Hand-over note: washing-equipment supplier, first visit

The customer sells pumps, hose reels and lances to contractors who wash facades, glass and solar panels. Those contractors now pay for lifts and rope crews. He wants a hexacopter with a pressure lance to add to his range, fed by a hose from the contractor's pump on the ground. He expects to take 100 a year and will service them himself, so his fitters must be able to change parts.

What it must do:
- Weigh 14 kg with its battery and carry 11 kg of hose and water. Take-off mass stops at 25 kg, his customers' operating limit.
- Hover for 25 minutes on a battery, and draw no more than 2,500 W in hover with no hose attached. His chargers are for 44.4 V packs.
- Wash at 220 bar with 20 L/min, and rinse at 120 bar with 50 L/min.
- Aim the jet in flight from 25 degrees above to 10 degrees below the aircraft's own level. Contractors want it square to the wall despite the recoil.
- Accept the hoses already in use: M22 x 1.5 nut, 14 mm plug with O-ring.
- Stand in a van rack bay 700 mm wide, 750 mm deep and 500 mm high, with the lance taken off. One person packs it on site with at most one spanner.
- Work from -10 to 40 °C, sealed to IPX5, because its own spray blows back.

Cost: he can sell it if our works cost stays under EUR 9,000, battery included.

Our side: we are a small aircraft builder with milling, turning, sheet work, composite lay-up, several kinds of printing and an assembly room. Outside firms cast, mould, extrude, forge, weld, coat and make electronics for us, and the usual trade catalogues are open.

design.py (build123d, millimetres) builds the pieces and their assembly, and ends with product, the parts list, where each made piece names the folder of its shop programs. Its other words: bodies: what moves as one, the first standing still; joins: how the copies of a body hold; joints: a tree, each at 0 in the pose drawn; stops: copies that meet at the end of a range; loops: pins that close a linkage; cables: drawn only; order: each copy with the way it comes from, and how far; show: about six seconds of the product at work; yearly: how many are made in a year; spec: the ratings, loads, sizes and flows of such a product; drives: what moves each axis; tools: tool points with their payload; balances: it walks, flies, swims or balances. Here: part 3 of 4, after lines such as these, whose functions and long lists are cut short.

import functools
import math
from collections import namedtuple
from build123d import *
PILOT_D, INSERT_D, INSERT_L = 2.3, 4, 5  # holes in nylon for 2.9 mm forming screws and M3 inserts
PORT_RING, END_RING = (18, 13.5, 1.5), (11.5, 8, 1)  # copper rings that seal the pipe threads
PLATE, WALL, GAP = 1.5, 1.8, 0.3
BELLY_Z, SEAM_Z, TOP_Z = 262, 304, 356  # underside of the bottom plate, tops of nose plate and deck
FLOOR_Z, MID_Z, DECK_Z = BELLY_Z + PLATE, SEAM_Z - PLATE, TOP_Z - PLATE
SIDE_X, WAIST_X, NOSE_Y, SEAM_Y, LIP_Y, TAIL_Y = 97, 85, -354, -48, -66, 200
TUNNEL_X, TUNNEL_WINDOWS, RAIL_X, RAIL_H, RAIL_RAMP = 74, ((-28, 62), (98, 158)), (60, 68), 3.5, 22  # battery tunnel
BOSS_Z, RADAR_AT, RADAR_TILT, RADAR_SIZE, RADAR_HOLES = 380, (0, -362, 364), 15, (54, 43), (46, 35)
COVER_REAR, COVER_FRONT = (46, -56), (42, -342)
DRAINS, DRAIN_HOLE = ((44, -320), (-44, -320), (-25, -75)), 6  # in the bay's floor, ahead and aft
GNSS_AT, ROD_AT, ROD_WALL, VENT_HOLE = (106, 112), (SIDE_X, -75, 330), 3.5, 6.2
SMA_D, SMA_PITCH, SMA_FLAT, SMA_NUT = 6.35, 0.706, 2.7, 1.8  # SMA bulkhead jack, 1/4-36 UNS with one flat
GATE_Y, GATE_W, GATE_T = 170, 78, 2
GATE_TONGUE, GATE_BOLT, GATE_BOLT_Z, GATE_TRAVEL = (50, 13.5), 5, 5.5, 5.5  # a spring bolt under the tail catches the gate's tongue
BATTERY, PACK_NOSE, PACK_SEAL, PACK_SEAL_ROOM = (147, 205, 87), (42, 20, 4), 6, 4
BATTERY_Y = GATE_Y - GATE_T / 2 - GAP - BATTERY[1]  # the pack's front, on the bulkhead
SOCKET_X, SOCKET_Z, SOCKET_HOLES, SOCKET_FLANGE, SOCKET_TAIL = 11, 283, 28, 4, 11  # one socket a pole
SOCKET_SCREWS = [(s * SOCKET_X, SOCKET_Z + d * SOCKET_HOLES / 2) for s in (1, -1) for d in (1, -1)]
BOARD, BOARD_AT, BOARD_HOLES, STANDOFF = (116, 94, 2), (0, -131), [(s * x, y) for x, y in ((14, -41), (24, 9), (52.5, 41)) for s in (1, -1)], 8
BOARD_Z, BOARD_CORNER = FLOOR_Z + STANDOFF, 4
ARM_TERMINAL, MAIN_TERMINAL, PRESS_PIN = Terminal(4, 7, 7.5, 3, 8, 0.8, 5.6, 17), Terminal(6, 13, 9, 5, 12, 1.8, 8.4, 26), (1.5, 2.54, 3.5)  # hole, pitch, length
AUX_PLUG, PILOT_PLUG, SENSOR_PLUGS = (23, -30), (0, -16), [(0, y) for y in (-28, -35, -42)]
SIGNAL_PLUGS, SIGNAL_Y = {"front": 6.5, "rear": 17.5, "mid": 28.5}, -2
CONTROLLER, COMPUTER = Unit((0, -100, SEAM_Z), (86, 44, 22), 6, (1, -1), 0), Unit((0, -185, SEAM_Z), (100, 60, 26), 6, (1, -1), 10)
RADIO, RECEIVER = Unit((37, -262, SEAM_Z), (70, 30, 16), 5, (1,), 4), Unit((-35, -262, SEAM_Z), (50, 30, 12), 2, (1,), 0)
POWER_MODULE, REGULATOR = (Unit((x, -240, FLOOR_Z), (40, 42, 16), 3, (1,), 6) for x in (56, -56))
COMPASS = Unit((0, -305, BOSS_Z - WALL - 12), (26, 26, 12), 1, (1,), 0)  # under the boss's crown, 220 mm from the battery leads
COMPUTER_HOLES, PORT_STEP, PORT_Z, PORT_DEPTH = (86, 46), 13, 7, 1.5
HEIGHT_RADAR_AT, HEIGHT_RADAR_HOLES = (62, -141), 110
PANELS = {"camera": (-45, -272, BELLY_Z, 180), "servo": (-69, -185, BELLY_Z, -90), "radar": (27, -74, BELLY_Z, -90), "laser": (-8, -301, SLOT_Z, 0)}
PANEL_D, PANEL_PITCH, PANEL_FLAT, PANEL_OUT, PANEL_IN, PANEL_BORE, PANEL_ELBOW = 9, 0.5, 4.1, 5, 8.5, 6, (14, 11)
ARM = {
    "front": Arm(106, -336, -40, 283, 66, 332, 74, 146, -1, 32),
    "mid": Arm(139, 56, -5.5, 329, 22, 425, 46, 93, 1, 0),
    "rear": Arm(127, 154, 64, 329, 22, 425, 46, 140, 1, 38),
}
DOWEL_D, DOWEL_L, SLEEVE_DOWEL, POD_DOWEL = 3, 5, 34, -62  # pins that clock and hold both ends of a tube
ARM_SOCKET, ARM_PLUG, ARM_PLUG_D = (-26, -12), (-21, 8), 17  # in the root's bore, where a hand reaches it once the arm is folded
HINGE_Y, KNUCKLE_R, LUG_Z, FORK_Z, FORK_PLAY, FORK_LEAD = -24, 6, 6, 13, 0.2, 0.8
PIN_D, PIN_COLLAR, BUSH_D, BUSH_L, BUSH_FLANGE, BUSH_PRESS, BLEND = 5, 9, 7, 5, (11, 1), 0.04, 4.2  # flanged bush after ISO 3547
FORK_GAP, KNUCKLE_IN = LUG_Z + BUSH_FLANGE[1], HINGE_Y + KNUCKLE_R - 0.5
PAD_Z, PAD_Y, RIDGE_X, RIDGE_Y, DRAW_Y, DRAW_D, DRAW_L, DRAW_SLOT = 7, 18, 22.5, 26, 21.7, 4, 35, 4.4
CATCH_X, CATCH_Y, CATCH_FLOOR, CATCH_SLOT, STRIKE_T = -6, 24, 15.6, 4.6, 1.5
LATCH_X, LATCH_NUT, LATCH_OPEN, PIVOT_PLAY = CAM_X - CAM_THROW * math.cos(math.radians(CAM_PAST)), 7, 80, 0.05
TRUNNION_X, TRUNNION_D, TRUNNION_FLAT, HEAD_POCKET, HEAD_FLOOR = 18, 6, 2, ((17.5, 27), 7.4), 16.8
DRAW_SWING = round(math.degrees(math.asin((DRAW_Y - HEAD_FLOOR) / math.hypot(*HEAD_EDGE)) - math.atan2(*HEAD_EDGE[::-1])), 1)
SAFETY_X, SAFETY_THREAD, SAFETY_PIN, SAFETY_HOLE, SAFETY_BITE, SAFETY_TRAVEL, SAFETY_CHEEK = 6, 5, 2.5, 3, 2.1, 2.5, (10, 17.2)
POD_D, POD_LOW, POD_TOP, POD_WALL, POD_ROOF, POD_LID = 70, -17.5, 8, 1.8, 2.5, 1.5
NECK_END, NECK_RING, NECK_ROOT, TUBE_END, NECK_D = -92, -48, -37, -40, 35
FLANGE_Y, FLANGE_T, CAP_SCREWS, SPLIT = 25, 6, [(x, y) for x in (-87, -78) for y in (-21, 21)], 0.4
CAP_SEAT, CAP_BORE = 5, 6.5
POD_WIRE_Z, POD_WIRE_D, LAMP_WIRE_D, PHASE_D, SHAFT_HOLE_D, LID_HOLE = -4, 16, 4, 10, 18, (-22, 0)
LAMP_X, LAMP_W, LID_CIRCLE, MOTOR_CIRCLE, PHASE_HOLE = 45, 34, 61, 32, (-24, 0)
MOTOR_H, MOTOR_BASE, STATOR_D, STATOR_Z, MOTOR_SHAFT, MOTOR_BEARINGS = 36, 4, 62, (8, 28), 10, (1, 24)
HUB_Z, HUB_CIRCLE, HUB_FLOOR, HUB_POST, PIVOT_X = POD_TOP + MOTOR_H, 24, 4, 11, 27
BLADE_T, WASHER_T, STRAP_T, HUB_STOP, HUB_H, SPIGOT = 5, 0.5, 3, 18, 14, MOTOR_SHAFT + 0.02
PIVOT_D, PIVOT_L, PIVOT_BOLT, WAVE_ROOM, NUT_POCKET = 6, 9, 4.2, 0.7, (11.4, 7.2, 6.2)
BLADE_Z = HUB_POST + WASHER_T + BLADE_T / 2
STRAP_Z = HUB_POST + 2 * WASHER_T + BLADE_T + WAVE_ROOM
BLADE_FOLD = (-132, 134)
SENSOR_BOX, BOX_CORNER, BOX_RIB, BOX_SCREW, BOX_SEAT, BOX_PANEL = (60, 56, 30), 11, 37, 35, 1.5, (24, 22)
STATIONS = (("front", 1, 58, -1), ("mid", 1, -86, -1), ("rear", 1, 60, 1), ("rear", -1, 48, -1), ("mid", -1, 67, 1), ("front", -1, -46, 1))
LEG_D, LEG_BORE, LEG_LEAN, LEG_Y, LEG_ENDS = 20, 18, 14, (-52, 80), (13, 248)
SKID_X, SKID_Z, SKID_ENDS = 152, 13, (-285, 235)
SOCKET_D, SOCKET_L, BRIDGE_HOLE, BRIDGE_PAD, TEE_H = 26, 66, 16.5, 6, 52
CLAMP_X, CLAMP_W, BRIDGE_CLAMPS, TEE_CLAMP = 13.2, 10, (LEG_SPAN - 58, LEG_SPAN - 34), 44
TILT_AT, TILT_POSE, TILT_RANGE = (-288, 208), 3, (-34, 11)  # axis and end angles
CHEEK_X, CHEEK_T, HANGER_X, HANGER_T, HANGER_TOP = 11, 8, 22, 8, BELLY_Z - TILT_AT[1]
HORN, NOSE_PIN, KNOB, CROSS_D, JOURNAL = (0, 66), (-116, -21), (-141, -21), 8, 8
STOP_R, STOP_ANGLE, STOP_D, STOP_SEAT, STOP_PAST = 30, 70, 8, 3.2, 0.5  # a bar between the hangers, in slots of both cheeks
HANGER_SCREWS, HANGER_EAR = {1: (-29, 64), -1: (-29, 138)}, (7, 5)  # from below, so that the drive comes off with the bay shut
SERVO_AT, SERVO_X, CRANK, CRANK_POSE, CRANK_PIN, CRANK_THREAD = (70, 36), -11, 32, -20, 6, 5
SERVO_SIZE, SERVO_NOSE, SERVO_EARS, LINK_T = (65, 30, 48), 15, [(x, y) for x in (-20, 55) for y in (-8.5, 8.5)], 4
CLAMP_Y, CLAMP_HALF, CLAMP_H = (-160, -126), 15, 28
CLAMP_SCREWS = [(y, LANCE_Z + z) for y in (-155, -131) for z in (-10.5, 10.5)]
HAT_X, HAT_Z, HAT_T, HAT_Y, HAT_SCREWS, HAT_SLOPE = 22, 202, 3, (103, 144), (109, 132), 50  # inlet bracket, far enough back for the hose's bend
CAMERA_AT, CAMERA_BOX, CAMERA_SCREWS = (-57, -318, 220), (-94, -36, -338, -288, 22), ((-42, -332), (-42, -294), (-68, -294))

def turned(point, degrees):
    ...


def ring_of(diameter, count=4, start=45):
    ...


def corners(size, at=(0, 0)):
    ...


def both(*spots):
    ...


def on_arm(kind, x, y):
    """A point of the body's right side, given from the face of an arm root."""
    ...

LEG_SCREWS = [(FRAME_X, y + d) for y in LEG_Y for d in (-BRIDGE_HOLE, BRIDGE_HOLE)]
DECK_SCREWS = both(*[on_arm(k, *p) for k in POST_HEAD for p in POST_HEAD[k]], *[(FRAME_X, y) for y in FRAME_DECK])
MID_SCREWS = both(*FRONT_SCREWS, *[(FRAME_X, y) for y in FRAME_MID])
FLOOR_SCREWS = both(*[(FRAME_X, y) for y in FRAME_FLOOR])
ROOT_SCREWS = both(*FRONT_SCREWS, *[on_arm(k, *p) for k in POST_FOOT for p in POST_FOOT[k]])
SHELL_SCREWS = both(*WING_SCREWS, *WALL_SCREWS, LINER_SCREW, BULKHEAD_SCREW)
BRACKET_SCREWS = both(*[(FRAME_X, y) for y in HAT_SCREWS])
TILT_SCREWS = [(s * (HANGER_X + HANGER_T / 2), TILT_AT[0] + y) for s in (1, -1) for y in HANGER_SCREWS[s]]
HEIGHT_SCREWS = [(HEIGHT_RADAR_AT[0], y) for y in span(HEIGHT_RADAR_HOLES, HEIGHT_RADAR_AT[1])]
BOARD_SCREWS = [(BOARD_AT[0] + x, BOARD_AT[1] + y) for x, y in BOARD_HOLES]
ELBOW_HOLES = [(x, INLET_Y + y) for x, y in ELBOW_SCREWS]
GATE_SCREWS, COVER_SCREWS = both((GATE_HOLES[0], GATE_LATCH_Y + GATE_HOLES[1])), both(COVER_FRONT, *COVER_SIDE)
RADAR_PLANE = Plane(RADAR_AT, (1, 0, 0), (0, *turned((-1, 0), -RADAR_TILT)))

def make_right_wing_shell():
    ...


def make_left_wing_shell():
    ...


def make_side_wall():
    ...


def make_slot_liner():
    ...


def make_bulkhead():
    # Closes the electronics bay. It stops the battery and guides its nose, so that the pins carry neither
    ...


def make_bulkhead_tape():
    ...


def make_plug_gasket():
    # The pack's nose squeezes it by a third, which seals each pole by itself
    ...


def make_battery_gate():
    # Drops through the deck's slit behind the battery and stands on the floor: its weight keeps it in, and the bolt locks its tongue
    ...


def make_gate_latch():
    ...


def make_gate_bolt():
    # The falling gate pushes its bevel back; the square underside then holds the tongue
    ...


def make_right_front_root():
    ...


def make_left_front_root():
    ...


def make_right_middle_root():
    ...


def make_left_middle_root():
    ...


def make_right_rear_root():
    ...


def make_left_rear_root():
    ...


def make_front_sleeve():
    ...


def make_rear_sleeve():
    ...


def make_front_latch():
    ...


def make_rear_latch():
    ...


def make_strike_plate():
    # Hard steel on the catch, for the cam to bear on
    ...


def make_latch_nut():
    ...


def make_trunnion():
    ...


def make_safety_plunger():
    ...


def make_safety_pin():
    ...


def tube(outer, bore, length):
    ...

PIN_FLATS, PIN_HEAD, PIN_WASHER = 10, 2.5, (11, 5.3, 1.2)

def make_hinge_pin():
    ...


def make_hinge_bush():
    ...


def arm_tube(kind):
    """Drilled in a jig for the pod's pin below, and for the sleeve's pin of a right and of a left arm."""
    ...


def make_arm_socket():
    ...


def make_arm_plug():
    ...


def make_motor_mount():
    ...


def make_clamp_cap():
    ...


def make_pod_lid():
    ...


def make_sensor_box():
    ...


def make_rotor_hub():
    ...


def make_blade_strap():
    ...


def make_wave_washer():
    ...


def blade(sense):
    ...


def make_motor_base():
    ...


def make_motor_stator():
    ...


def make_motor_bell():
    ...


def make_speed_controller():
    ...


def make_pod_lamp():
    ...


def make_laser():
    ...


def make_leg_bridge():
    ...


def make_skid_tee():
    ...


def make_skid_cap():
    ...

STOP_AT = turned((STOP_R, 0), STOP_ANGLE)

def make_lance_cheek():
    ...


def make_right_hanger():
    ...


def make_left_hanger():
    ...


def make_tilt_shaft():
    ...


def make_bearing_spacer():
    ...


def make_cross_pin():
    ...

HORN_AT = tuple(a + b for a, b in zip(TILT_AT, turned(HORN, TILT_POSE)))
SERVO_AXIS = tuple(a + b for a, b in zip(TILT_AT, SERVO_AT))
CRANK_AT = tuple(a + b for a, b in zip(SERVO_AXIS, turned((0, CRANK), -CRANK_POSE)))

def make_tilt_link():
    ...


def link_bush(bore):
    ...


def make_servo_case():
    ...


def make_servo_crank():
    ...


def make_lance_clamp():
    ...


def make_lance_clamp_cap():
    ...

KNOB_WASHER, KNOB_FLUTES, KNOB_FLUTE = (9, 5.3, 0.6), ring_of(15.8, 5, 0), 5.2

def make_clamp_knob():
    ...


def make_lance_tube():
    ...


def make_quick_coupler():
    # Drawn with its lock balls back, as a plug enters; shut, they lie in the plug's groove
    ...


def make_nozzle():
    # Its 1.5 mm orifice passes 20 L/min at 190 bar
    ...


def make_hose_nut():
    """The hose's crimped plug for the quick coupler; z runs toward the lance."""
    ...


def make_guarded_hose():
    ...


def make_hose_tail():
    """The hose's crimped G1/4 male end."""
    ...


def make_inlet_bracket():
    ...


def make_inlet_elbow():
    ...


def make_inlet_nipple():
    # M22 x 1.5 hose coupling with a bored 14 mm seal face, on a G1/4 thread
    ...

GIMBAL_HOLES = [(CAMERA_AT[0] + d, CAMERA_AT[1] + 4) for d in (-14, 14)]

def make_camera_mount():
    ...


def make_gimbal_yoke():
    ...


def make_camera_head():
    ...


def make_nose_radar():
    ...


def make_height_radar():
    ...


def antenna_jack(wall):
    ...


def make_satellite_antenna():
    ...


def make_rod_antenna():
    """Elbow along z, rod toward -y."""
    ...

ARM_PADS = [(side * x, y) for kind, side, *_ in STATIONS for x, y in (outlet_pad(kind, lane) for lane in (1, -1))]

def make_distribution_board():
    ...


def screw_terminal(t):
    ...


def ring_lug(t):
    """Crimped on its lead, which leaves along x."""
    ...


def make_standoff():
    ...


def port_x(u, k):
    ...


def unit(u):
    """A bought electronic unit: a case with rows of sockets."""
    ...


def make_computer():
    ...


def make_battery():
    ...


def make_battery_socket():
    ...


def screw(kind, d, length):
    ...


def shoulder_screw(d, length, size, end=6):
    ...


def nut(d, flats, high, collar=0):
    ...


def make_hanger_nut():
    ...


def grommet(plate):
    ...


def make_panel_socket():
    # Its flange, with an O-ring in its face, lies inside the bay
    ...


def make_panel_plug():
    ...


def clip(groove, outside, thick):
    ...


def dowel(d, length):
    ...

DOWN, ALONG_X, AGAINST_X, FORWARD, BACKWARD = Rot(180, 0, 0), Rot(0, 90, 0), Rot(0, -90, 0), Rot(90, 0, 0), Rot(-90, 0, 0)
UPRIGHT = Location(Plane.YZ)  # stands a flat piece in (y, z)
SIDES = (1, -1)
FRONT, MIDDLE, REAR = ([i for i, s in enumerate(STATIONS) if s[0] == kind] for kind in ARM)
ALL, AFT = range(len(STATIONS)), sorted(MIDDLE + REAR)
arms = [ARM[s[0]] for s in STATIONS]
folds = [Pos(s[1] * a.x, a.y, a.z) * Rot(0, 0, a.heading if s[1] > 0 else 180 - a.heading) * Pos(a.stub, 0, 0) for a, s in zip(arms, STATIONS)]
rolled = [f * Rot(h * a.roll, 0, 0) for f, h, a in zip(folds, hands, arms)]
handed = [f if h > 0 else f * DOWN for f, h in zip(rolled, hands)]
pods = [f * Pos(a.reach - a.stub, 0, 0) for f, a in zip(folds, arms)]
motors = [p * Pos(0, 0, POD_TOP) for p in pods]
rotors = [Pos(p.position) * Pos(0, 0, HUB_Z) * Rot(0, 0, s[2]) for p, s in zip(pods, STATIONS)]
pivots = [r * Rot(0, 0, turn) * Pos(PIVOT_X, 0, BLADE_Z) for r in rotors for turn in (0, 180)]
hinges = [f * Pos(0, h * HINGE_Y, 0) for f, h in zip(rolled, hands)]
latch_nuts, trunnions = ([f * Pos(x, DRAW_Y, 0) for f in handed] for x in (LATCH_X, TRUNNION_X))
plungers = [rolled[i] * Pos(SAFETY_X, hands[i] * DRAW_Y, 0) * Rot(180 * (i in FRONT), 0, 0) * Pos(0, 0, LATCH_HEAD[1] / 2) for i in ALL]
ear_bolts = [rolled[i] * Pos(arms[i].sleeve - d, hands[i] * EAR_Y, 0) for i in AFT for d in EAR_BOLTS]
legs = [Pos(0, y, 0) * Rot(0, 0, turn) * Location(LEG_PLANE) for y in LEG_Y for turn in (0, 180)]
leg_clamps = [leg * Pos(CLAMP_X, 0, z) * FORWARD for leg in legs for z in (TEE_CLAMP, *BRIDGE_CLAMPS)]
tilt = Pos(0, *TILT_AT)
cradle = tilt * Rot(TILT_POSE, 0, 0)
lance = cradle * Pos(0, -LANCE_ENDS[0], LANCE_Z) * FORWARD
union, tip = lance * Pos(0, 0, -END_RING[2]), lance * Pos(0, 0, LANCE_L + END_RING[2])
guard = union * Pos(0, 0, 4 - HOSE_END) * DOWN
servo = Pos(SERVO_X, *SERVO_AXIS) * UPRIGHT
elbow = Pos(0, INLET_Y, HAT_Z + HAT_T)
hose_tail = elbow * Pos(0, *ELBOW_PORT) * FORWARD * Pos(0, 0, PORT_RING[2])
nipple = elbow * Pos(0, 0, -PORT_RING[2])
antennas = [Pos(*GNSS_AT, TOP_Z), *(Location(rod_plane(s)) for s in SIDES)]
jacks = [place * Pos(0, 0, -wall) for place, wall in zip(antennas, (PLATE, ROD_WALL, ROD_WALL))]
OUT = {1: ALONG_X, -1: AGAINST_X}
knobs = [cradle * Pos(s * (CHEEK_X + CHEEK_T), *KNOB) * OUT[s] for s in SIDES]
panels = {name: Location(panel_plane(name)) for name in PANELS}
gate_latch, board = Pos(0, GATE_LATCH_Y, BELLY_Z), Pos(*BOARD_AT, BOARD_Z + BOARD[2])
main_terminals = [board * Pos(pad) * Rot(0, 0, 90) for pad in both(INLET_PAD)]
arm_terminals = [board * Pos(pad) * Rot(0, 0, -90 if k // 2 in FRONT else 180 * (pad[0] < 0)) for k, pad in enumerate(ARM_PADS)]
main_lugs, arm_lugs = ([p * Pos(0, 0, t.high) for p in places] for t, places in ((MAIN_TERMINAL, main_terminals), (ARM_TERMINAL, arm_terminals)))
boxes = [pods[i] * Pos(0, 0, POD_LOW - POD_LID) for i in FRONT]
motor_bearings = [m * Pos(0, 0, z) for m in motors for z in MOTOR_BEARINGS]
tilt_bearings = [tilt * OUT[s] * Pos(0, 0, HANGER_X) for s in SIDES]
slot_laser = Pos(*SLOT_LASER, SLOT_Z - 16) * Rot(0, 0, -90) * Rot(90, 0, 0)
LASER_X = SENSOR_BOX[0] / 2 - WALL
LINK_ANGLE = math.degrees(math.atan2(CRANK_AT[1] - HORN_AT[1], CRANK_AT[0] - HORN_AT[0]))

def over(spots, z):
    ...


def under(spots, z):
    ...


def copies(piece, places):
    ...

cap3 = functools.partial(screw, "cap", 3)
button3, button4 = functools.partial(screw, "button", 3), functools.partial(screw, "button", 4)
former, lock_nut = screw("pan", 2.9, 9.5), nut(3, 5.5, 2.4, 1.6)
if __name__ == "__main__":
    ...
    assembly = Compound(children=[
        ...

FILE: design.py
        Pos(0, 0, 0) * make_right_wing_shell(),  # Right wing shell-1
        Pos(0, 0, 0) * make_left_wing_shell(),  # Left wing shell-1
        *copies(make_side_wall(), [Pos(0, 0, FLOOR_Z), Pos(0, 0, MID_Z) * Rot(0, 180, 0)]),  # Side wall
        Pos(0, 0, FLOOR_Z) * make_slot_liner(),  # Slot liner-1
        Pos(0, 0, FLOOR_Z) * make_bulkhead(),  # Bulkhead-1
        Pos(0, (SEAM_Y + BATTERY_Y) / 2, FLOOR_Z) * make_bulkhead_tape(),  # Bulkhead tape-1
        Pos(0, BATTERY_Y - PACK_NOSE[2] - PACK_SEAL_ROOM, SOCKET_Z) * BACKWARD * make_plug_gasket(),  # Plug gasket-1
        *copies(button3(8), over(DECK_SCREWS, TOP_Z)),  # Deck screw
        *copies(button3(8), over(both(COVER_REAR), TOP_Z)),  # Lip screw
        *copies(button3(8), over(MID_SCREWS, SEAM_Z)),  # Nose plate screw
        *copies(button3(8), under(FLOOR_SCREWS, BELLY_Z)),  # Frame screw
        *copies(button3(8), under(ROOT_SCREWS, BELLY_Z)),  # Root screw
        *copies(former, under(SHELL_SCREWS, BELLY_Z)),  # Shell screw
        *copies(cap3(50), under(COVER_SCREWS, BELLY_Z)),  # Cover screw
        *copies(tube(INSERT_D, 3, -INSERT_L), over(both(COVER_REAR), DECK_Z) + under(COVER_SCREWS, SEAM_Z)),  # Cover insert
        Pos(0, BATTERY_Y, FLOOR_Z + RAIL_H) * make_battery(),  # Battery-1
        *copies(make_battery_socket(), [Pos(s * SOCKET_X, SEAM_Y, SOCKET_Z) for s in SIDES]),  # Battery socket
        *copies(screw("pan", 2.9, 13), [Pos(x, SEAM_Y - SOCKET_FLANGE, z) * FORWARD for x, z in SOCKET_SCREWS]),  # Socket screw
        Pos(0, GATE_Y + GATE_T / 2, FLOOR_Z) * FORWARD * make_battery_gate(),  # Battery gate-1
        gate_latch * make_gate_latch(),  # Gate latch-1
        gate_latch * make_gate_bolt(),  # Gate bolt-1
        *copies(button3(6), over(GATE_SCREWS, FLOOR_Z)),  # Gate latch screw
        folds[FRONT[0]] * make_right_front_root(),  # Right front root-1
        folds[FRONT[1]] * make_left_front_root(),  # Left front root-1
        folds[MIDDLE[0]] * make_right_middle_root(),  # Right middle root-1
        folds[MIDDLE[1]] * make_left_middle_root(),  # Left middle root-1
        folds[REAR[0]] * make_right_rear_root(),  # Right rear root-1
        folds[REAR[1]] * make_left_rear_root(),  # Left rear root-1
        *copies(make_arm_socket(), folds),  # Arm socket
        *copies(make_arm_plug(), folds),  # Arm plug
        *copies(make_hinge_pin(), [h * Pos(0, 0, FORK_GAP) for h in hinges]),  # Hinge pin
        *copies(tube(*PIN_WASHER), [h * Pos(0, 0, -FORK_Z) * DOWN for h in hinges]),  # Hinge washer
        *copies(nut(PIN_D, 8, 4.7, 1.5), [h * Pos(0, 0, -FORK_Z - PIN_WASHER[2]) * DOWN for h in hinges]),  # Hinge nut
        *copies(make_hinge_bush(), [h * turn * Pos(0, 0, LUG_Z) for h in hinges for turn in (Rot(0, 0, 0), DOWN)]),  # Hinge bush
        *copies(make_front_sleeve(), [handed[i] for i in FRONT]),  # Front sleeve
        *copies(make_rear_sleeve(), [handed[i] for i in AFT]),  # Rear sleeve
        *copies(make_front_latch(), [handed[i] for i in FRONT]),  # Front latch
        *copies(make_rear_latch(), [handed[i] for i in AFT]),  # Rear latch
        *copies(make_strike_plate(), [f * Pos(CATCH_X - STRIKE_T, 0, 0) * UPRIGHT for f in handed]),  # Strike plate
        *copies(make_latch_nut(), latch_nuts),  # Latch nut
        *copies(make_trunnion(), trunnions),  # Trunnion
        *copies(screw("cap", DRAW_D, DRAW_L), [p * Pos(TRUNNION_FLAT, 0, 0) * ALONG_X for p in trunnions]),  # Draw screw, thread lock
        *copies(make_safety_plunger(), plungers),  # Safety plunger
        *copies(make_safety_pin(), plungers),  # Safety pin
        *copies(cap3(18), [p * Pos(0, 0, LUG_Z) for p in ear_bolts]),  # Sleeve screw
        *copies(lock_nut, [p * Pos(0, 0, -LUG_Z) * DOWN for p in ear_bolts]),  # Sleeve nut
        *copies(arm_tube("front"), [folds[i] for i in FRONT]),  # Front arm tube
        *copies(arm_tube("mid"), [folds[i] for i in MIDDLE]),  # Middle arm tube
        *copies(arm_tube("rear"), [folds[i] for i in REAR]),  # Rear arm tube
        *copies(dowel(DOWEL_D, DOWEL_L), [f * Pos(SLEEVE_DOWEL, PAD_Y, 0) * FORWARD for f in handed]),  # Sleeve pin
        *copies(dowel(DOWEL_D, DOWEL_L), [p * Pos(POD_DOWEL, 0, -NECK_D / 2) for p in pods]),  # Pod pin
        *copies(make_motor_mount(), pods),  # Motor mount
        *copies(make_clamp_cap(), pods),  # Clamp cap
        *copies(cap3(12), [p * s for p in pods for s in over(CAP_SCREWS, CAP_SEAT)]),  # Cap screw
        *copies(make_pod_lid(), [p * Pos(0, 0, POD_LOW - POD_LID) for p in pods]),  # Pod lid
        *copies(grommet(POD_LID), [b * Pos(LID_HOLE) for b in boxes]),  # Lid grommet
        *copies(button3(8), [pods[i] * s for i in AFT for s in under(ring_of(LID_CIRCLE), POD_LOW - POD_LID)]),  # Lid screw
        *copies(make_speed_controller(), [p * Pos(0, 0, POD_LOW) for p in pods]),  # Speed controller
        *copies(make_pod_lamp(), [p * Pos(LAMP_X, 0, (POD_LOW + POD_TOP) / 2) for p in pods]),  # Pod lamp
        *copies(make_sensor_box(), boxes),  # Sensor box
        *copies(cap3(BOX_SCREW), [b * s for b in boxes for s in under(ring_of(LID_CIRCLE), BOX_SEAT - SENSOR_BOX[2])]),  # Box screw
        *copies(make_laser(), [*(b * Pos(LASER_X, 0, WALL - SENSOR_BOX[2] + 9) for b in boxes), slot_laser]),  # Laser range sensor
        *copies(make_motor_base(), motors),  # Motor base
        *copies(make_motor_stator(), motors),  # Motor stator
        *copies(make_motor_bell(), [r * Pos(0, 0, -MOTOR_H) for r in rotors]),  # Motor bell
        *copies(tube(19, 13.4, 5), motor_bearings),  # Motor bearing outer ring
        *copies(tube(12.9, MOTOR_SHAFT, 5), motor_bearings),  # Motor bearing inner ring
        *copies(clip(8, 12.9, 0.85), [m * Pos(0, 0, 0.15) for m in motors]),  # Motor clip
        *copies(button4(8), [m * s for m in motors for s in under(ring_of(MOTOR_CIRCLE), -POD_ROOF)]),  # Motor screw, thread lock
        *copies(make_rotor_hub(), rotors),  # Rotor hub
        *copies(cap3(8), [r * s for r in rotors for s in over(ring_of(HUB_CIRCLE), HUB_FLOOR)]),  # Hub screw, thread lock
        *copies(blade(1), [p for k, p in enumerate(pivots) if STATIONS[k // 2][3] > 0]),  # Blade CCW

        *copies(blade(-1), [p for k, p in enumerate(pivots) if STATIONS[k // 2][3] < 0]),  # Blade CW
        *copies(tube(15, PIVOT_D + 0.2, WASHER_T), [p * Pos(0, 0, z) for p in pivots for z in (-BLADE_T / 2 - WASHER_T, BLADE_T / 2)]),  # Blade washer
        *copies(make_blade_strap(), [r * Pos(0, 0, STRAP_Z) for r in rotors]),  # Blade strap
        *copies(make_wave_washer(), [p * Pos(0, 0, BLADE_T / 2 + WASHER_T) for p in pivots]),  # Blade wave washer
        *copies(tube(PIVOT_D, PIVOT_BOLT, PIVOT_L), [p * Pos(0, 0, STRAP_Z - PIVOT_L - BLADE_Z) for p in pivots]),  # Blade spacer
        *copies(button4(20), [p * Pos(0, 0, STRAP_Z + STRAP_T - BLADE_Z) for p in pivots]),  # Blade bolt
        *copies(nut(4, 7, 3.2, 1.8), [p * Pos(0, 0, NUT_POCKET[2] - BLADE_Z) * DOWN for p in pivots]),  # Blade nut
        *copies(make_leg_bridge(), [Pos(0, y, 0) for y in LEG_Y]),  # Leg bridge
        *copies(cap3(14), under(both(*LEG_SCREWS), BELLY_Z - BRIDGE_PAD)),  # Bridge screw
        *copies(tube(LEG_D, LEG_BORE, LEG_ENDS[1] - LEG_ENDS[0]), [leg * Pos(0, 0, LEG_ENDS[0]) for leg in legs]),  # Leg
        *copies(make_skid_tee(), legs),  # Skid tee
        *copies(cap3(16), [p * Pos(0, 0, CLAMP_W / 2) for p in leg_clamps]),  # Leg screw
        *copies(lock_nut, [p * Pos(0, 0, -CLAMP_W / 2) * Rot(180, 0, 90) for p in leg_clamps]),  # Leg nut
        *copies(tube(LEG_D, LEG_BORE, SKID_ENDS[1] - SKID_ENDS[0]), [Pos(s * SKID_X, SKID_ENDS[0], SKID_Z) * BACKWARD for s in SIDES]),  # Skid
        *copies(make_skid_cap(), [Pos(s * SKID_X, y, SKID_Z) * way for s in SIDES for y, way in zip(SKID_ENDS, (BACKWARD, FORWARD))]),  # Skid cap
        tilt * Pos(HANGER_X, 0, 0) * UPRIGHT * make_right_hanger(),  # Right hanger-1
        tilt * Pos(-HANGER_X, 0, 0) * UPRIGHT * make_left_hanger(),  # Left hanger-1
        *copies(make_hanger_nut(), over(TILT_SCREWS, FLOOR_Z)),  # Hanger nut
        *copies(screw("cap", 4, 10), under(TILT_SCREWS, BELLY_Z - HANGER_EAR[1])),  # Hanger screw
        *copies(tube(16, 11, 5), tilt_bearings),  # Tilt bearing outer ring
        *copies(tube(10.6, JOURNAL, 5), tilt_bearings),  # Tilt bearing inner ring
        cradle * ALONG_X * make_tilt_shaft(),  # Tilt shaft-1
        *copies(make_bearing_spacer(), [cradle * OUT[s] * Pos(0, 0, CHEEK_X + CHEEK_T) for s in SIDES]),  # Bearing spacer
        *copies(tube(9, 4.3, 0.8), [cradle * OUT[s] * Pos(0, 0, HANGER_X + 5) for s in SIDES]),  # Shaft washer
        *copies(button4(10), [cradle * OUT[s] * Pos(0, 0, HANGER_X + 5.8) for s in SIDES]),  # Shaft screw, thread lock
        *copies(make_lance_cheek(), [cradle * Pos(x, 0, 0) * UPRIGHT for x in (CHEEK_X, -CHEEK_X - CHEEK_T)]),  # Lance cheek
        *copies(make_cross_pin(), [cradle * Pos(0, *p) * ALONG_X for p in (HORN, NOSE_PIN)]),  # Cross pin
        *copies(button4(16), [cradle * Pos(0, *p) * OUT[s] * Pos(0, 0, CHEEK_X + CHEEK_T) for p in (HORN, NOSE_PIN) for s in SIDES]),  # Cheek screw
        tilt * Pos(-HANGER_X - 3, *STOP_AT) * ALONG_X * dowel(STOP_D, 2 * HANGER_X + 6),  # Stop bar-1
        servo * make_servo_case(),  # Tilt servo case-1
        servo * Rot(0, 0, -CRANK_POSE) * make_servo_crank(),  # Tilt servo output-1
        *copies(screw("cap", 4, 10), [servo * s for s in over(SERVO_EARS, 3 - HANGER_X - SERVO_X)]),  # Servo screw, thread lock
        Pos(LINK_T / 2 + 0.2, *CRANK_AT) * ALONG_X * shoulder_screw(CRANK_PIN, LINK_T + 0.4, CRANK_THREAD),  # Crank screw, thread lock-1
        Pos(0, *HORN_AT) * UPRIGHT * Rot(0, 0, LINK_ANGLE) * make_tilt_link(),  # Tilt link-1
        Pos(-LINK_T / 2, *HORN_AT) * ALONG_X * link_bush(CROSS_D),  # Horn bush-1
        Pos(-LINK_T / 2, *CRANK_AT) * ALONG_X * link_bush(CRANK_PIN),  # Crank bush-1
        cradle * make_lance_clamp(),  # Lance clamp-1
        cradle * make_lance_clamp_cap(),  # Lance clamp cap-1
        *copies(cap3(22), [cradle * Pos(CLAMP_HALF, *p) * ALONG_X for p in CLAMP_SCREWS]),  # Lance screw
        *copies(tube(*KNOB_WASHER), knobs),  # Knob lock washer
        *copies(make_clamp_knob(), [k * Pos(0, 0, KNOB_WASHER[2]) for k in knobs]),  # Clamp knob
        lance * make_lance_tube(),  # Lance tube-1
        *copies(tube(*END_RING), [union, tip * DOWN]),  # Lance sealing ring
        *copies(make_quick_coupler(), [tip, union * DOWN]),  # Quick coupler
        tip * make_nozzle(),  # Nozzle-1
        union * make_hose_nut(),  # Hose union-1
        guard * make_guarded_hose(),  # Guarded hose-1
        hose_tail * make_hose_tail(),  # Hose tail-1
        Pos(0, 0, HAT_Z) * make_inlet_bracket(),  # Inlet bracket-1
        *copies(button3(10), under(BRACKET_SCREWS, BELLY_Z - HAT_T)),  # Bracket screw
        elbow * make_inlet_elbow(),  # Inlet elbow-1
        *copies(button4(8), under(ELBOW_HOLES, HAT_Z)),  # Elbow screw, thread lock
        *copies(tube(*PORT_RING), [nipple, hose_tail * DOWN]),  # Port sealing ring
        nipple * make_inlet_nipple(),  # Inlet nipple-1
        Pos(0, 0, BELLY_Z) * make_camera_mount(),  # Camera mount-1
        *copies(former, over(CAMERA_SCREWS, FLOOR_Z)),  # Camera mount screw
        Pos(CAMERA_AT) * make_gimbal_yoke(),  # Gimbal yoke-1
        Pos(CAMERA_AT) * make_camera_head(),  # Camera head-1
        *copies(button3(6), over(GIMBAL_HOLES, BELLY_Z - CAMERA_BOX[4] + 2)),  # Gimbal screw
        Location(RADAR_PLANE) * make_nose_radar(),  # Nose radar-1
        *copies(screw("pan", 2.2, 9.5), [Location(RADAR_PLANE) * s for s in over(corners(RADAR_HOLES), 3)]),  # Radar screw
        Pos(*HEIGHT_RADAR_AT, BELLY_Z) * make_height_radar(),  # Height radar-1
        *copies(button3(8), over(HEIGHT_SCREWS, FLOOR_Z)),  # Height radar screw
        antennas[0] * Pos(0, 0, GAP) * make_satellite_antenna(),  # Satellite antenna-1
        *copies(make_rod_antenna(), [a * Pos(0, 0, GAP) for a in antennas[1:]]),  # Rod antenna
        jacks[0] * antenna_jack(PLATE),  # Satellite jack-1
        *copies(antenna_jack(ROD_WALL), jacks[1:]),  # Antenna jack
        *copies(nut(SMA_D, 8, SMA_NUT), antennas),  # Antenna nut
        *copies(make_panel_socket(), panels.values()),  # Panel socket
        *copies(nut(PANEL_D, 11, 2), panels.values()),  # Panel nut
        *copies(make_panel_plug(), panels.values()),  # Panel plug
        Pos(*BOARD_AT, BOARD_Z) * make_distribution_board(),  # Distribution board-1
        *copies(screw_terminal(MAIN_TERMINAL), main_terminals),  # Battery terminal
        *copies(ring_lug(MAIN_TERMINAL), main_lugs),  # Battery lug
        *copies(screw("button", MAIN_TERMINAL.size, 8), [p * Pos(0, 0, MAIN_TERMINAL.thick) for p in main_lugs]),  # Battery lug screw
        *copies(screw_terminal(ARM_TERMINAL), arm_terminals),  # Arm terminal
        *copies(ring_lug(ARM_TERMINAL), arm_lugs),  # Arm lug
        *copies(screw("button", ARM_TERMINAL.size, 6), [p * Pos(0, 0, ARM_TERMINAL.thick) for p in arm_lugs]),  # Arm lug screw
        *copies(make_standoff(), over(BOARD_SCREWS, FLOOR_Z)),  # Board standoff
        *copies(button3(5), under(BOARD_SCREWS, BELLY_Z) + over(BOARD_SCREWS, BOARD_Z + BOARD[2])),  # Board screw
        Pos(CONTROLLER.at) * unit(CONTROLLER),  # Flight controller-1
        Pos(COMPUTER.at) * make_computer(),  # Companion computer-1
        *copies(button3(8), under(corners(COMPUTER_HOLES, COMPUTER.at), MID_Z)),  # Computer screw
        Pos(RADIO.at) * unit(RADIO),  # Radio unit-1
        Pos(RECEIVER.at) * unit(RECEIVER),  # Satellite receiver-1
        Pos(COMPASS.at) * unit(COMPASS),  # Compass-1
        Pos(POWER_MODULE.at) * unit(POWER_MODULE),  # Power module-1
        Pos(REGULATOR.at) * unit(REGULATOR),  # Regulator-1
    ])


# ---- The product
def copy(piece, *indices):
    return [f"{piece}-{i + 1}" for i in indices]


def batch(piece, size, k=0):
    """The k-th set of so many copies."""
    return copy(piece, *range(size * k, size * (k + 1)))


def at(place, point=(0, 0, 0)):
    return [round(v, 3) for v in (place * Pos(point)).position]


def way(place, direction):
    return [round(v, 5) for v in (place * Pos(direction)).position - place.position]


def put(names, direction=None, travel=30):
    step = {"put": [names] if isinstance(names, str) else names}
    return {**step, "from": list(direction), "travel": travel} if direction else step


def group(name, direction, travel, *steps):
    return [{"group": name, "steps": list(steps)}, put("@" + name, direction, travel)]


UP, BELOW, AHEAD, BEHIND, RIGHT, LEFT = (0, 0, 1), (0, 0, -1), (0, -1, 0), (0, 1, 0), (1, 0, 0), (-1, 0, 0)
TAGS = [f"{'right' if side > 0 else 'left'} {kind}" for kind, side, *_ in STATIONS]
Station = namedtuple("Station", "root sleeve latch tube blades")
STATION = [Station(
    f"{'Right' if side > 0 else 'Left'} {'middle' if kind == 'mid' else kind} root-1",
    *(f"Front {piece}-{FRONT.index(i) + 1}" if i in FRONT else f"Rear {piece}-{AFT.index(i) + 1}" for piece in ("sleeve", "latch")),
    f"{'Middle' if kind == 'mid' else kind.title()} arm tube-{1 + (side < 0)}",
    batch("Blade CCW" if sense > 0 else "Blade CW", 2, sum(s[3] == sense for s in STATIONS[:i]))) for i, (kind, side, _, sense) in enumerate(STATIONS)]


def one(i, *pieces):
    return [f"{piece}-{i + 1}" for piece in pieces]


def athwart(i):
    """The rotor's angle at which its hub stands across the arm; the front ones lean their blades out of the middle arm's way."""
    x, y, _ = way(folds[i], BEHIND)
    return round((math.degrees(math.atan2(y, x)) - STATIONS[i][2] + 180) % 360 - 180) + 4 * STATIONS[i][1] * (i in FRONT)


def unlocked(i, steps=3):
    """The plunger is pulled, the lever raised and the bolt swung off its catch."""
    return dict([(f"{TAGS[i]} safety", SAFETY_TRAVEL), (f"{TAGS[i]} latch", LATCH_OPEN), (f"{TAGS[i]} bolt", DRAW_SWING)][:steps])


def before_folding(i):
    """The blades are laid back along the arm, and the lock is opened."""
    sense, ahead = STATIONS[i][3], [k for k in FRONT if STATIONS[k][1] == STATIONS[i][1] and i in MIDDLE]
    return {**{f"{TAGS[k]} rotor": athwart(k) for k in (*ahead, i)}, f"{TAGS[i]} blade 1": 90 * sense, f"{TAGS[i]} blade 2": -90 * sense, **unlocked(i)}


bodies, joints, joins, stops, drives = {"frame": ["Bottom plate-1"]}, [], [], [], []
socket_order, arm_order, blade_order = [], [], []
for i, (tag, st) in enumerate(zip(TAGS, STATION)):
    fold, spin, top, n = folds[i], way(handed[i], BELOW), way(rolled[i], UP), (FRONT if i in FRONT else AFT).index(i)
    mount, cap, lid, esc, lamp, base, stator, bell, hub, strap = one(
        i, "Motor mount", "Clamp cap", "Pod lid", "Speed controller", "Pod lamp", "Motor base", "Motor stator", "Motor bell", "Rotor hub", "Blade strap")
    strike, latch_nut, trunnion, draw, plunger, pin = one(i, "Strike plate", "Latch nut", "Trunnion", "Draw screw, thread lock", "Safety plunger", "Safety pin")
    bushes, outer, inner = (batch(piece, 2, i) for piece in ("Hinge bush", "Motor bearing outer ring", "Motor bearing inner ring"))
    cap_screws, motor_screws, hub_screws, washers = (batch(piece, 4, i) for piece in ("Cap screw", "Motor screw, thread lock", "Hub screw, thread lock", "Blade washer"))
    bolts, nuts, spacers, waves = (batch(f"Blade {piece}", 2, i) for piece in ("bolt", "nut", "spacer", "wave washer"))
    motor_clip, sleeve_pin, pod_pin, socket, plug = one(i, "Motor clip", "Sleeve pin", "Pod pin", "Arm socket", "Arm plug")
    lid_screws = batch("Box screw" if i in FRONT else "Lid screw", 4, n)
    extras = one(n, "Sensor box", "Laser range sensor", "Lid grommet") if i in FRONT else batch("Sleeve screw", 2, n) + batch("Sleeve nut", 2, n)
    bodies[f"{tag} arm"] = [st.sleeve, st.tube, mount, cap, lid, esc, lamp, sleeve_pin, pod_pin, base, stator,
                            *bushes, *outer, *cap_screws, *motor_screws, *lid_screws, *extras]
    bodies.update({f"{tag} bolt": [trunnion, draw, latch_nut], f"{tag} latch": [st.latch, plunger], f"{tag} safety": [pin]})
    bodies[f"{tag} rotor"] = [bell, hub, strap, motor_clip, *inner, *hub_screws, *washers, *waves, *spacers, *bolts, *nuts]
    joints += [
        {"name": f"{tag} fold", "type": "hinge", "on": "frame", "moves": f"{tag} arm", "at": at(hinges[i]), "axis": spin, "range": [0, arms[i].fold],
         "after": before_folding(i), "holds_by": [bushes[1], st.root]},
        {"name": f"{tag} bolt", "type": "hinge", "on": f"{tag} arm", "moves": f"{tag} bolt", "at": at(trunnions[i]), "axis": spin, "range": [0, DRAW_SWING],
         "after": unlocked(i, 2), "holds_by": "hand"},
        {"name": f"{tag} latch", "type": "hinge", "on": f"{tag} bolt", "moves": f"{tag} latch", "at": at(latch_nuts[i]), "axis": way(handed[i], UP),
         "range": [0, LATCH_OPEN], "after": unlocked(i, 1), "holds_by": [st.latch, strike]},
        {"name": f"{tag} safety", "type": "slide", "on": f"{tag} latch", "moves": f"{tag} safety", "at": at(plungers[i]), "axis": way(plungers[i], UP),
         "range": [0, SAFETY_TRAVEL], "holds_by": [plunger, pin]},
        {"name": f"{tag} rotor", "type": "hinge", "on": f"{tag} arm", "moves": f"{tag} rotor", "at": at(rotors[i]), "axis": list(UP)}]
    for k, piece in enumerate(st.blades):
        name, sense = f"{tag} blade {k + 1}", STATIONS[i][3]
        bodies[name] = [piece]
        joints.append({"name": name, "type": "hinge", "on": f"{tag} rotor", "moves": name, "at": at(pivots[2 * i + k]), "axis": [0, 0, sense],
                       "range": list(BLADE_FOLD), "holds_by": [washers[2 * k], piece]})
    joins += [[piece, st.sleeve, "press"] for piece in (*bushes, sleeve_pin)] + [[pod_pin, mount, "press"], [plug, socket, "press"]]
    joins += [[st.tube, st.sleeve, "glue" if i in FRONT else "clamp"], [st.tube, cap, "clamp"]]
    joins += [[*pair, "glue"] for pair in ((strike, st.root), (esc, lid), (lamp, mount), (socket, st.root))]
    joins += [[ring, base, "press"] for ring in (*outer, stator)] + [[ring, bell, "press"] for ring in inner]
    joins += [[extras[1], extras[0], "glue"]] if i in FRONT else []
    stops += [{"joint": f"{tag} fold", "at": end, "between": [st.sleeve, st.root]} for end in (0, arms[i].fold)]
    stops += [{"joint": f"{tag} bolt", "at": end, "between": [draw, st.sleeve]} for end in (0, DRAW_SWING)]
    stops += [{"joint": f"{tag} latch", "at": end, "between": [st.latch, piece]} for end, piece in ((0, st.sleeve), (LATCH_OPEN, draw))]
    stops += [{"joint": f"{tag} safety", "at": end, "between": [pin, plunger]} for end in (0, SAFETY_TRAVEL)]
    drives.append({"joint": f"{tag} rotor", "by": [stator, bell], "rated": 1.87, "peak": 4.2, "speed": 39000, "brake": False})
    outward, latch_side, bottom = way(fold, RIGHT), way(handed[i], BEHIND), way(rolled[i], BELOW)
    box = group(f"{tag} sensor", BELOW, 30, put(extras[0]), put(extras[1], UP, 40)) if i in FRONT else []
    socket_order += [put(socket, outward, 40), put(strike, latch_side, 10)]
    arm_order += [put(plug, outward, 25)] + group(
        f"{tag} arm", outward, 30, put(st.sleeve), put(bushes[0], top, 15), put(bushes[1], bottom, 15), put(st.tube, outward, 80),
        put(sleeve_pin, latch_side, 15), *([] if i in FRONT else [put(extras[:2], top), put(extras[2:], bottom, 15)]),
        *group(f"{tag} pod", outward, 60, put(mount), put([base, stator, bell, motor_clip, *outer, *inner], UP, 20), put(motor_screws, BELOW, 40), put(lamp, outward, 10),
               *group(f"{tag} controller", BELOW, 25, put(lid), put([esc, *(extras[2:] if i in FRONT else [])], UP, 10)), *box, put(lid_screws, BELOW, 45)),
        put(pod_pin, BELOW, 10), put(cap, UP), put(cap_screws, UP))
    arm_order += [put(one(i, "Hinge pin"), top, 35), put(one(i, "Hinge washer"), bottom, 12), put(one(i, "Hinge nut"), bottom, 12),
                  put(trunnion, top, 25), *group(f"{tag} latch", latch_side, 15, put(st.latch), put(latch_nut, top, 25)), put(draw, outward, 100),
                  put([plunger, pin], way(plungers[i], UP), 10)]
    blade_order += [*group(f"{tag} hub", UP, 10, put(hub), put(nuts, BELOW, 10)), put(hub_screws, UP, 20), put(spacers, UP, 10), put(washers[0::2], UP, 10),
                    put(st.blades, UP, 10), put(washers[1::2], UP, 10), put(waves, UP, 10), put(strap, UP, 10), put(bolts, UP, 25)]

GATE_LIFT, TERMINALS = TOP_Z - FLOOR_Z + GATE_TONGUE[1], batch("Battery terminal", 2) + batch("Arm terminal", len(ARM_PADS))
LANCE = ["Lance clamp-1", "Lance clamp cap-1", *batch("Lance screw", 4), "Lance tube-1", *batch("Quick coupler", 2), "Nozzle-1", "Hose union-1", "Guarded hose-1",
         *batch("Lance sealing ring", 2)]
bodies["cradle"] = ["Tilt shaft-1", *LANCE, *batch("Cheek screw", 4), *[c for piece in (
    "Lance cheek", "Cross pin", "Bearing spacer", "Tilt bearing inner ring", "Shaft washer", "Shaft screw, thread lock", "Clamp knob", "Knob lock washer") for c in batch(piece, 2)]]
bodies.update({"crank": ["Tilt servo output-1", "Crank screw, thread lock-1"], "link": ["Tilt link-1", "Horn bush-1", "Crank bush-1"], "camera": ["Camera head-1"],
               "gate": ["Battery gate-1"], "gate bolt": ["Gate bolt-1"]})
joints += [
    {"name": "lance tilt", "type": "hinge", "on": "frame", "moves": "cradle", "at": at(tilt), "axis": list(RIGHT), "range": list(TILT_RANGE)},
    {"name": "servo crank", "type": "hinge", "on": "frame", "moves": "crank", "at": [0, *SERVO_AXIS], "axis": list(RIGHT)},
    {"name": "link", "type": "hinge", "on": "cradle", "moves": "link", "at": [0, *HORN_AT], "axis": list(RIGHT)},
    {"name": "camera pitch", "type": "hinge", "on": "frame", "moves": "camera", "at": list(CAMERA_AT), "axis": list(RIGHT), "range": [-25, 90]},
    {"name": "gate bolt", "type": "slide", "on": "frame", "moves": "gate bolt", "at": at(gate_latch), "axis": list(BEHIND), "range": [0, GATE_TRAVEL],
     "holds_by": ["Gate latch-1", "Gate bolt-1"]},
    {"name": "gate", "type": "slide", "on": "frame", "moves": "gate", "at": [0, GATE_Y, FLOOR_Z], "axis": list(UP), "range": [0, GATE_LIFT],
     "after": {"gate bolt": GATE_TRAVEL}, "comes_out": True, "holds_by": "hand"}]
stops += [{"joint": "gate bolt", "at": end, "between": ["Gate bolt-1", "Gate latch-1"]} for end in (0, GATE_TRAVEL)]
stops += [{"joint": "gate", "at": 0, "between": ["Battery gate-1", "Bottom plate-1"]}]
# The link gears the servo down by 2.04 to 3.3; a third of its stall torque is its rating. Full recoil and weight ask 7.9 N m.
drives += [{"joint": "lance tilt", "by": ["Tilt servo case-1", "Tilt servo output-1"], "rated": 10, "peak": 30, "speed": 90, "brake": False},
           {"joint": "camera pitch", "by": ["Gimbal yoke-1", "Camera head-1"], "rated": 0.02, "peak": 0.05, "speed": 120, "brake": False}]
joins += [[f"Cover insert-{k + 1}", "Nose cover-1", "press"] for k in range(2 + len(COVER_SCREWS))]  # knurled and set with heat
joins += [[piece, "Bulkhead-1", "glue"] for piece in ("Bulkhead tape-1", "Plug gasket-1")] + [["Compass-1", "Nose cover-1", "glue"]]
joins += [[f"Leg-{k + 1}", piece, "clamp"] for k in range(4) for piece in (f"Leg bridge-{k // 2 + 1}", f"Skid tee-{k + 1}")]
joins += [[f"Skid tee-{k + 1}", f"Skid-{k % 2 + 1}", "glue"] for k in range(4)] + [[f"Skid cap-{k + 1}", f"Skid-{k // 2 + 1}", "press"] for k in range(4)]
# The light units sit on adhesive pads, and a bead of silicone closes the fixed seams of shells, walls and roots
joins += [[f"{unit_}-1", "Nose plate-1", "glue"] for unit_ in ("Flight controller", "Radio unit", "Satellite receiver")]
joins += [[f"{unit_}-1", "Bottom plate-1", "glue"] for unit_ in ("Power module", "Regulator")]
joins += [[piece, "Bottom plate-1", "press"] for piece in batch("Hanger nut", len(TILT_SCREWS))]
joins += [[piece, "Distribution board-1", "press"] for piece in TERMINALS] + [[*one(k, "Panel plug", "Panel socket"), "press"] for k in range(len(PANELS))]
joins += [["Laser range sensor-3", "Nose cover-1", "glue"], ["Nose gasket-1", "Nose cover-1", "glue"],
          ["Deck gasket-1", "Nose cover-1", "glue"], ["Radar gasket-1", "Nose cover-1", "glue"], ["Seam gasket-1", "Right wing shell-1", "glue"],
          ["Seam gasket-2", "Left wing shell-1", "glue"], ["Horn bush-1", "Tilt link-1", "press"], ["Crank bush-1", "Tilt link-1", "press"],
          ["Guarded hose-1", "Hose union-1", "crimp"], ["Hose union-1", "Quick coupler-2", "press"], ["Nozzle-1", "Quick coupler-1", "press"], ["Lance tube-1", "Lance clamp cap-1", "clamp"],
          ["Tilt bearing outer ring-1", "Right hanger-1", "press"], ["Tilt bearing outer ring-2", "Left hanger-1", "press"]]


def landing_gear():
    steps = []
    for k, side in enumerate(SIDES):
        down, pair = way(legs[k], BELOW), (k, k + 2)
        steps += [put(copy("Leg", *pair), down, 70),
                  *group(f"skid {k + 1}", down, 50, put(copy("Skid", k)), put(copy("Skid tee", k), AHEAD, 270), put(copy("Skid tee", k + 2), BEHIND, 190),
                         put(copy("Skid cap", 2 * k), AHEAD), put(copy("Skid cap", 2 * k + 1), BEHIND))]
        clamps = [3 * leg + n for leg in pair for n in range(3)]
        head = way(leg_clamps[3 * k], UP)
        steps += [put(copy("Leg screw", *clamps), head, 60), put(copy("Leg nut", *clamps), [-v for v in head], 10)]
    return steps


def hanger_steps(k, piece, side, *more):
    inward = [-v for v in side]
    return [put(copy("Bearing spacer", k), side, 12),
            *group(piece, side, 45, put(f"{piece}-1"), put(one(k, "Tilt bearing outer ring", "Tilt bearing inner ring"), inward, 10), *more),
            put(copy("Shaft washer", k), side, 10), put(copy("Shaft screw, thread lock", k), side, 15)]


def antenna_steps(k, jack, antenna):
    return [put(jack, way(antennas[k], BELOW), 15), put(copy("Antenna nut", k), way(antennas[k], UP), 12), put(antenna, way(antennas[k], UP), 15)]


lance_way, hose_way = way(lance, UP), way(lance, BELOW)
order = [
    put("Bottom plate-1"), put(batch("Hanger nut", len(TILT_SCREWS)), UP, 10), put(batch("Drain plug", len(DRAINS)), BELOW, 10),
    put(batch("Panel socket", 3), UP, 10), put(batch("Panel nut", 3), BELOW, 10),
    put("Vent-1", BELOW, 10), put("Vent nut-1", UP, 10), put(["Gate latch-1", "Gate bolt-1"], BELOW, 10), put(batch("Gate latch screw", 2), UP, 15),
    put(batch("Side frame", 2), UP), put(batch("Frame screw", len(FLOOR_SCREWS)), BELOW, 15),
    put(batch("Board standoff", len(BOARD_HOLES)), UP), put(batch("Board screw", len(BOARD_HOLES)), BELOW, 15),
    put(["Right wing shell-1", "Left wing shell-1"], UP, 100), put([st.root for st in STATION], UP, 100), put(batch("Root screw", len(ROOT_SCREWS)), BELOW, 15),
    put(["Slot liner-1", *batch("Side wall", 2)], UP, 50),
    *group("bulkhead", UP, 100, put("Bulkhead-1"), put(batch("Battery socket", 2), AHEAD, 10), put(batch("Socket screw", 4), AHEAD, 15),
           put("Plug gasket-1", BEHIND, 12), put("Bulkhead tape-1", UP, 95)),
    put(batch("Shell screw", len(SHELL_SCREWS)), BELOW, 15),
    *group("tilt drive", BELOW, 70, put("Tilt shaft-1"), put("Lance cheek-2", LEFT), put(batch("Cross pin", 2), RIGHT), put(copy("Cheek screw", 1, 3), LEFT, 20),
           *hanger_steps(1, "Left hanger", LEFT, put(["Tilt servo case-1", "Tilt servo output-1"], UP, 40), put(batch("Servo screw, thread lock", 4), RIGHT, 20)),
           *group("link", RIGHT, 20, put("Tilt link-1"), put(["Horn bush-1", "Crank bush-1"], RIGHT, 10)), put("Crank screw, thread lock-1", RIGHT, 20),
           put("Lance cheek-1", RIGHT), put("Stop bar-1", RIGHT, 55), put(copy("Cheek screw", 0, 2), RIGHT, 20),
           *hanger_steps(0, "Right hanger", RIGHT)),
    put(batch("Hanger screw", len(TILT_SCREWS)), BELOW, 15),
    # Nothing is soldered in the aircraft: the sockets come with lugs and plugs on their leads, and these are bolted and plugged to the board from above
    *group("board", UP, 40, put("Distribution board-1"), put(TERMINALS, UP, 10)), put(batch("Board screw", len(BOARD_HOLES), 1), UP, 15), *socket_order,
    *[put(batch(piece, count), UP, 15) for count, lug in ((2, "Battery lug"), (len(ARM_PADS), "Arm lug")) for piece in (lug, f"{lug} screw")],
    put(["Power module-1", "Regulator-1"], UP),
    put("Height radar-1", BELOW, 10), put(batch("Height radar screw", 2), UP, 15),
    *group("camera", BELOW, 10, put("Camera mount-1"), put(["Gimbal yoke-1", "Camera head-1"], BELOW, 10), put(batch("Gimbal screw", 2), UP)),
    put(batch("Camera mount screw", 3), UP, 50), put(batch("Panel plug", 3), BELOW, 10),
    *group("avionics", UP, 60, put("Nose plate-1"), put(["Flight controller-1", "Companion computer-1", "Radio unit-1", "Satellite receiver-1"], UP, 10),
           put(batch("Computer screw", 4), BELOW, 15)),
    put(batch("Nose plate screw", len(MID_SCREWS)), UP, 15), put(batch("Seam gasket", 2), AHEAD, 10),
    *group("deck", UP, 20, put("Deck plate-1"), *antenna_steps(0, "Satellite jack-1", "Satellite antenna-1")),
    put(batch("Deck screw", len(DECK_SCREWS)), UP, 15),
    {"group": "nose", "steps": [
        put("Nose cover-1"), put(batch("Cover insert", 2), UP, 10), put(batch("Cover insert", 2 + len(COVER_SCREWS))[2:], BELOW, 10), put("Nose gasket-1", BELOW, 10),
        put("Deck gasket-1", UP, 10), {"put": ["Compass-1"], "path": [[0, 0, -34], [0, 40, 0], [0, 0, -50]]},
        {"put": ["Panel socket-4"], "path": [[0, 0, 8], [0, 40, 0], [0, 0, -50]]}, put("Panel nut-4", BELOW, 10), put(["Laser range sensor-3", "Panel plug-4"], BELOW),
        *[put(names, RADAR_PLANE.z_dir, 20) for names in ("Radar gasket-1", "Nose radar-1", batch("Radar screw", 4))],
        *antenna_steps(1, "Antenna jack-1", "Rod antenna-1"), *antenna_steps(2, "Antenna jack-2", "Rod antenna-2")]},
    {"put": ["@nose"], "path": [[0, LIP_Y - SEAM_Y - 1, 0], [0, 0, 60]]}, put(batch("Cover screw", len(COVER_SCREWS)), BELOW, 55), put(batch("Lip screw", 2), UP, 15),
    put(batch("Leg bridge", 2), BELOW, 10), put(batch("Bridge screw", 2 * len(LEG_SCREWS)), BELOW, 20),
    *group("inlet", BELOW, 50, put("Inlet bracket-1"), put("Inlet elbow-1", UP, 10), put(batch("Elbow screw, thread lock", 2), BELOW, 15),
           put("Port sealing ring-1", BELOW, 10), put("Inlet nipple-1", BELOW, 20), put("Port sealing ring-2", AHEAD, 10), put("Hose tail-1", AHEAD, 20)),
    put(batch("Bracket screw", 4), BELOW, 15), *landing_gear(), *arm_order,
    {"group": "lance", "steps": [put("Lance tube-1"), put("Lance sealing ring-2", lance_way, 5), put(["Quick coupler-1", "Nozzle-1"], lance_way, 15),
                                 put("Lance sealing ring-1", hose_way, 5), put("Quick coupler-2", hose_way, 15), put(["Hose union-1", "Guarded hose-1"], hose_way, 20),
                                 put("Lance clamp-1", LEFT), put("Lance clamp cap-1", RIGHT), put(batch("Lance screw", 4), RIGHT)]},
    {"put": ["@lance"], "path": [[12 * v for v in lance_way], [0, 0, -50]]},
    *[put(one(k, piece), side, 20) for k, side in enumerate((RIGHT, LEFT)) for piece in ("Knob lock washer", "Clamp knob")],
    *blade_order, put("Battery-1", BEHIND, 270),
    {**put("Battery gate-1", UP, GATE_LIFT), "aside": {"Gate bolt-1": [0, GATE_TRAVEL, 0]}}]


def lead(d, finish, *points, body="frame"):
    """A cable through points, each with its direction."""
    return {"d": d, "finish": f"{finish} rubber", "through": [[body, list(p), list(v)] for p, v in points]}


def pair(d, *points, body="frame", data=False):
    """Plus and minus, side by side, and a sensor's data lead between them."""
    aside = [(Vector(v).cross(Vector(UP)) if abs(Vector(v).normalized().Z) < 0.9 else Vector(RIGHT)).normalized() * (d / 2) for _, v in points]
    for k in range(1, len(aside)):
        aside[k] *= 1 if aside[k].dot(aside[k - 1]) > -0.1 else -1
    lanes = [(d, "red", aside), (d, "black", [-a for a in aside])]
    lanes += [(DATA_D, "white", [a.cross(Vector(v)).normalized() * (d / 4 + 0.8) for (_, v), a in zip(points, aside)])] * data
    return [lead(size, finish, *[([round(c, 2) for c in Vector(p) + a], v) for (p, v), a in zip(points, shifts)], body=body) for size, finish, shifts in lanes]


def on_board(x, y, lift):
    return BOARD_AT[0] + x, BOARD_AT[1] + y, BOARD_Z + BOARD[2] + lift


CHANNEL_X, ARM_WIRE, MAIN_WIRE, DATA_D, SHEATH_D, LANE = 89.6, 4.2, 8.4, 1.2, 3.5, 3.2
# In each tube the leads are set in a coil. It pays out 70 mm, of which the widest fold takes 55, and draws them back in
COIL_R, COIL_PITCH, COIL_QUARTERS, COIL_TAPER, COIL_X, BUNDLE_R = 10.5, 54, 14, 3, 20, 2.6
ARM_WAYS = {  # from the root's back toward the board, right side
    "front": [((*on_arm("front", -50, 0), ARM["front"].z), (-0.77, 0.64, 0)), ((53, -272, 288), (-0.2, 1, 0.1)), ((46, -225, 289), BEHIND)],
    "mid": [((*on_arm("mid", -25, -1), ARM["mid"].z), (-1, -0.15, 0)), ((94, 32, 323), (-0.1, -1, -0.4)), ((CHANNEL_X, -12, 298), (0, -1, -0.4)), ((CHANNEL_X, -60, 290), AHEAD),
            ((CHANNEL_X, -123, 286), AHEAD)],
    "rear": [((*on_arm("rear", -30, 0), ARM["rear"].z), (-0.44, -0.9, 0)), ((95, 86, 314), (-0.1, -1, -0.5)), ((CHANNEL_X, 10, 282), (0, -1, -0.1)), ((CHANNEL_X, -50, 280), AHEAD),
             ((CHANNEL_X, -84, 281), AHEAD)]}
DATA_WAYS = {"front": [((42, -190, 291), (-0.2, 1, 0.1)), ((14, -143, 289), (-0.7, 0.8, -0.4))], "mid": [((64, -146, 290), (-1, 0, 0.15)), ((38, -137, 289), (-1, 0.4, -0.4))],
             "rear": [((66, -107, 288), (-1, -0.2, 0.2)), ((28, -127, 289), (-1, -0.5, -0.4))]}  # on over the terminals, to the row of plugs


def coiled(k, start):
    """A lead's place in the arm after k quarter turns; the coil tapers into the bundle at both ends."""
    share = math.sin(math.pi / 2 * min(1, k / COIL_TAPER, (COIL_QUARTERS - k) / COIL_TAPER)) ** 2
    return Vector(COIL_X + k * COIL_PITCH / 4, *turned((BUNDLE_R + share * (COIL_R - BUNDLE_R), 0), start + 90 * k))


def lug_end(lug, t):
    return at(lug, (t.reach, 0, t.barrel / 2)), way(lug, LEFT)

def arm_leads(i):
    kind, side = STATIONS[i][:2]
    pod, arm, leads = pods[i], f"{TAGS[i]} arm", []
    inward = way(pod, LEFT)

    def placed(*points):
        return [(at(pod, p), way(pod, v)) for p, v in points]

    def sided(*points):
        return [((side * x, y, z), (side * vx, vy, vz)) for (x, y, z), (vx, vy, vz) in points]

    # Lane, angle in the coil, size, colour and the way to the board: plus, minus, the controller's signals and the pod laser's own lead
    cores = [(lane, 90 + 120 * lane, ARM_WIRE, finish, [lug_end(arm_lugs[2 * i + (lane < 0)], ARM_TERMINAL)]) for lane, finish in ((1, "red"), (-1, "black"))]
    cores += [(0, 65, 2, "white", sided(*DATA_WAYS[kind], (on_board(SIGNAL_PLUGS[kind], SIGNAL_Y, 1), BELOW)))]
    if i in FRONT:
        cores += [(0, 115, 2, "grey", sided(((39, -181, 295), (-0.6, 1, 0)), ((10, -171, 290), (-1, 0.1, -0.4)), (on_board(*SENSOR_PLUGS[1 + (side < 0)], 1), BELOW)))]
    for lane, start, d, finish, ending in cores:
        _, y, z = coiled(COIL_QUARTERS, start)
        source = [((-16, y, z - 7), LEFT)] if finish != "grey" else [((LASER_X - 18, 0, -38), LEFT), ((-14, 0, -35), (-1, 0, 0.3)), ((*LID_HOLE, POD_LOW), UP)]
        through = [[arm, p, v] for p, v in placed(*source, ((TUBE_END + 4, y, z + POD_WIRE_Z), LEFT))]
        for k in range(COIL_QUARTERS, -1, -1):
            through.append([arm, at(folds[i], coiled(k, start)), way(folds[i], (coiled(k - 0.01, start) - coiled(k + 0.01, start)).normalized())])
        through.append(["frame", at(folds[i], (ARM_PLUG[1], *tuple(coiled(0, start))[1:])), inward])
        leads.append({"d": d, "finish": f"{finish} rubber", "through": through})

        lift = 2.2 * (finish == "grey")
        points = [(at(folds[i], (ARM_SOCKET[0], -side * lane * LANE, lift)), inward)]
        for (px, py, pz), (vx, vy, vz) in ARM_WAYS[kind]:
            shift = lane * LANE / math.hypot(vx, vy)
            points += sided(((px - vy * shift, py + vx * shift, pz + lift), (vx, vy, vz)))
        leads.append(lead(d, finish, *points, *ending))

    for y in (-2.8, 0, 2.8):
        leads.append(lead(2.6, "black", *placed(((-8, y, -1), LEFT), ((PHASE_HOLE[0], y, POD_TOP + 3), UP), ((PHASE_HOLE[0], y, POD_TOP + STATOR_Z[0] - 2), UP)), body=arm))
    return leads + pair(1.4, *placed(((28, 0, POD_WIRE_Z), RIGHT), ((LAMP_X, 0, POD_WIRE_Z), RIGHT)), body=arm)


def panel_back(name):
    """A lead's start on a panel socket, inside the bay."""
    return at(panels[name], (0, 0, -PANEL_IN)), UP


def panel_lead(name, *points):
    """A unit's one sheathed lead, from the unit to its elbow plug."""
    return lead(SHEATH_D, "black", *points, (at(panels[name], (PANEL_ELBOW[0], 0, PANEL_ELBOW[1])), way(panels[name], LEFT)))


def port(u, k, row=1):
    """A lead's end in a unit's k-th socket from the left."""
    x, y, z = u.at
    return (x + port_x(u, k), y + row * (u.size[1] / 2 - PORT_DEPTH), z + PORT_Z), (0, -row, 0)


def out_of(*socket):
    point, heading = port(*socket)
    return point, [-v for v in heading]


def over_the_top(k):
    """Passes over computer and flight controller, and turns into the controller's rear row."""
    (x, y, z), _ = end = port(CONTROLLER, k)
    return ((x, -205, 338), BEHIND), ((x, y, z + 26), BEHIND), ((x, y + 16, z + 13), BELOW), end
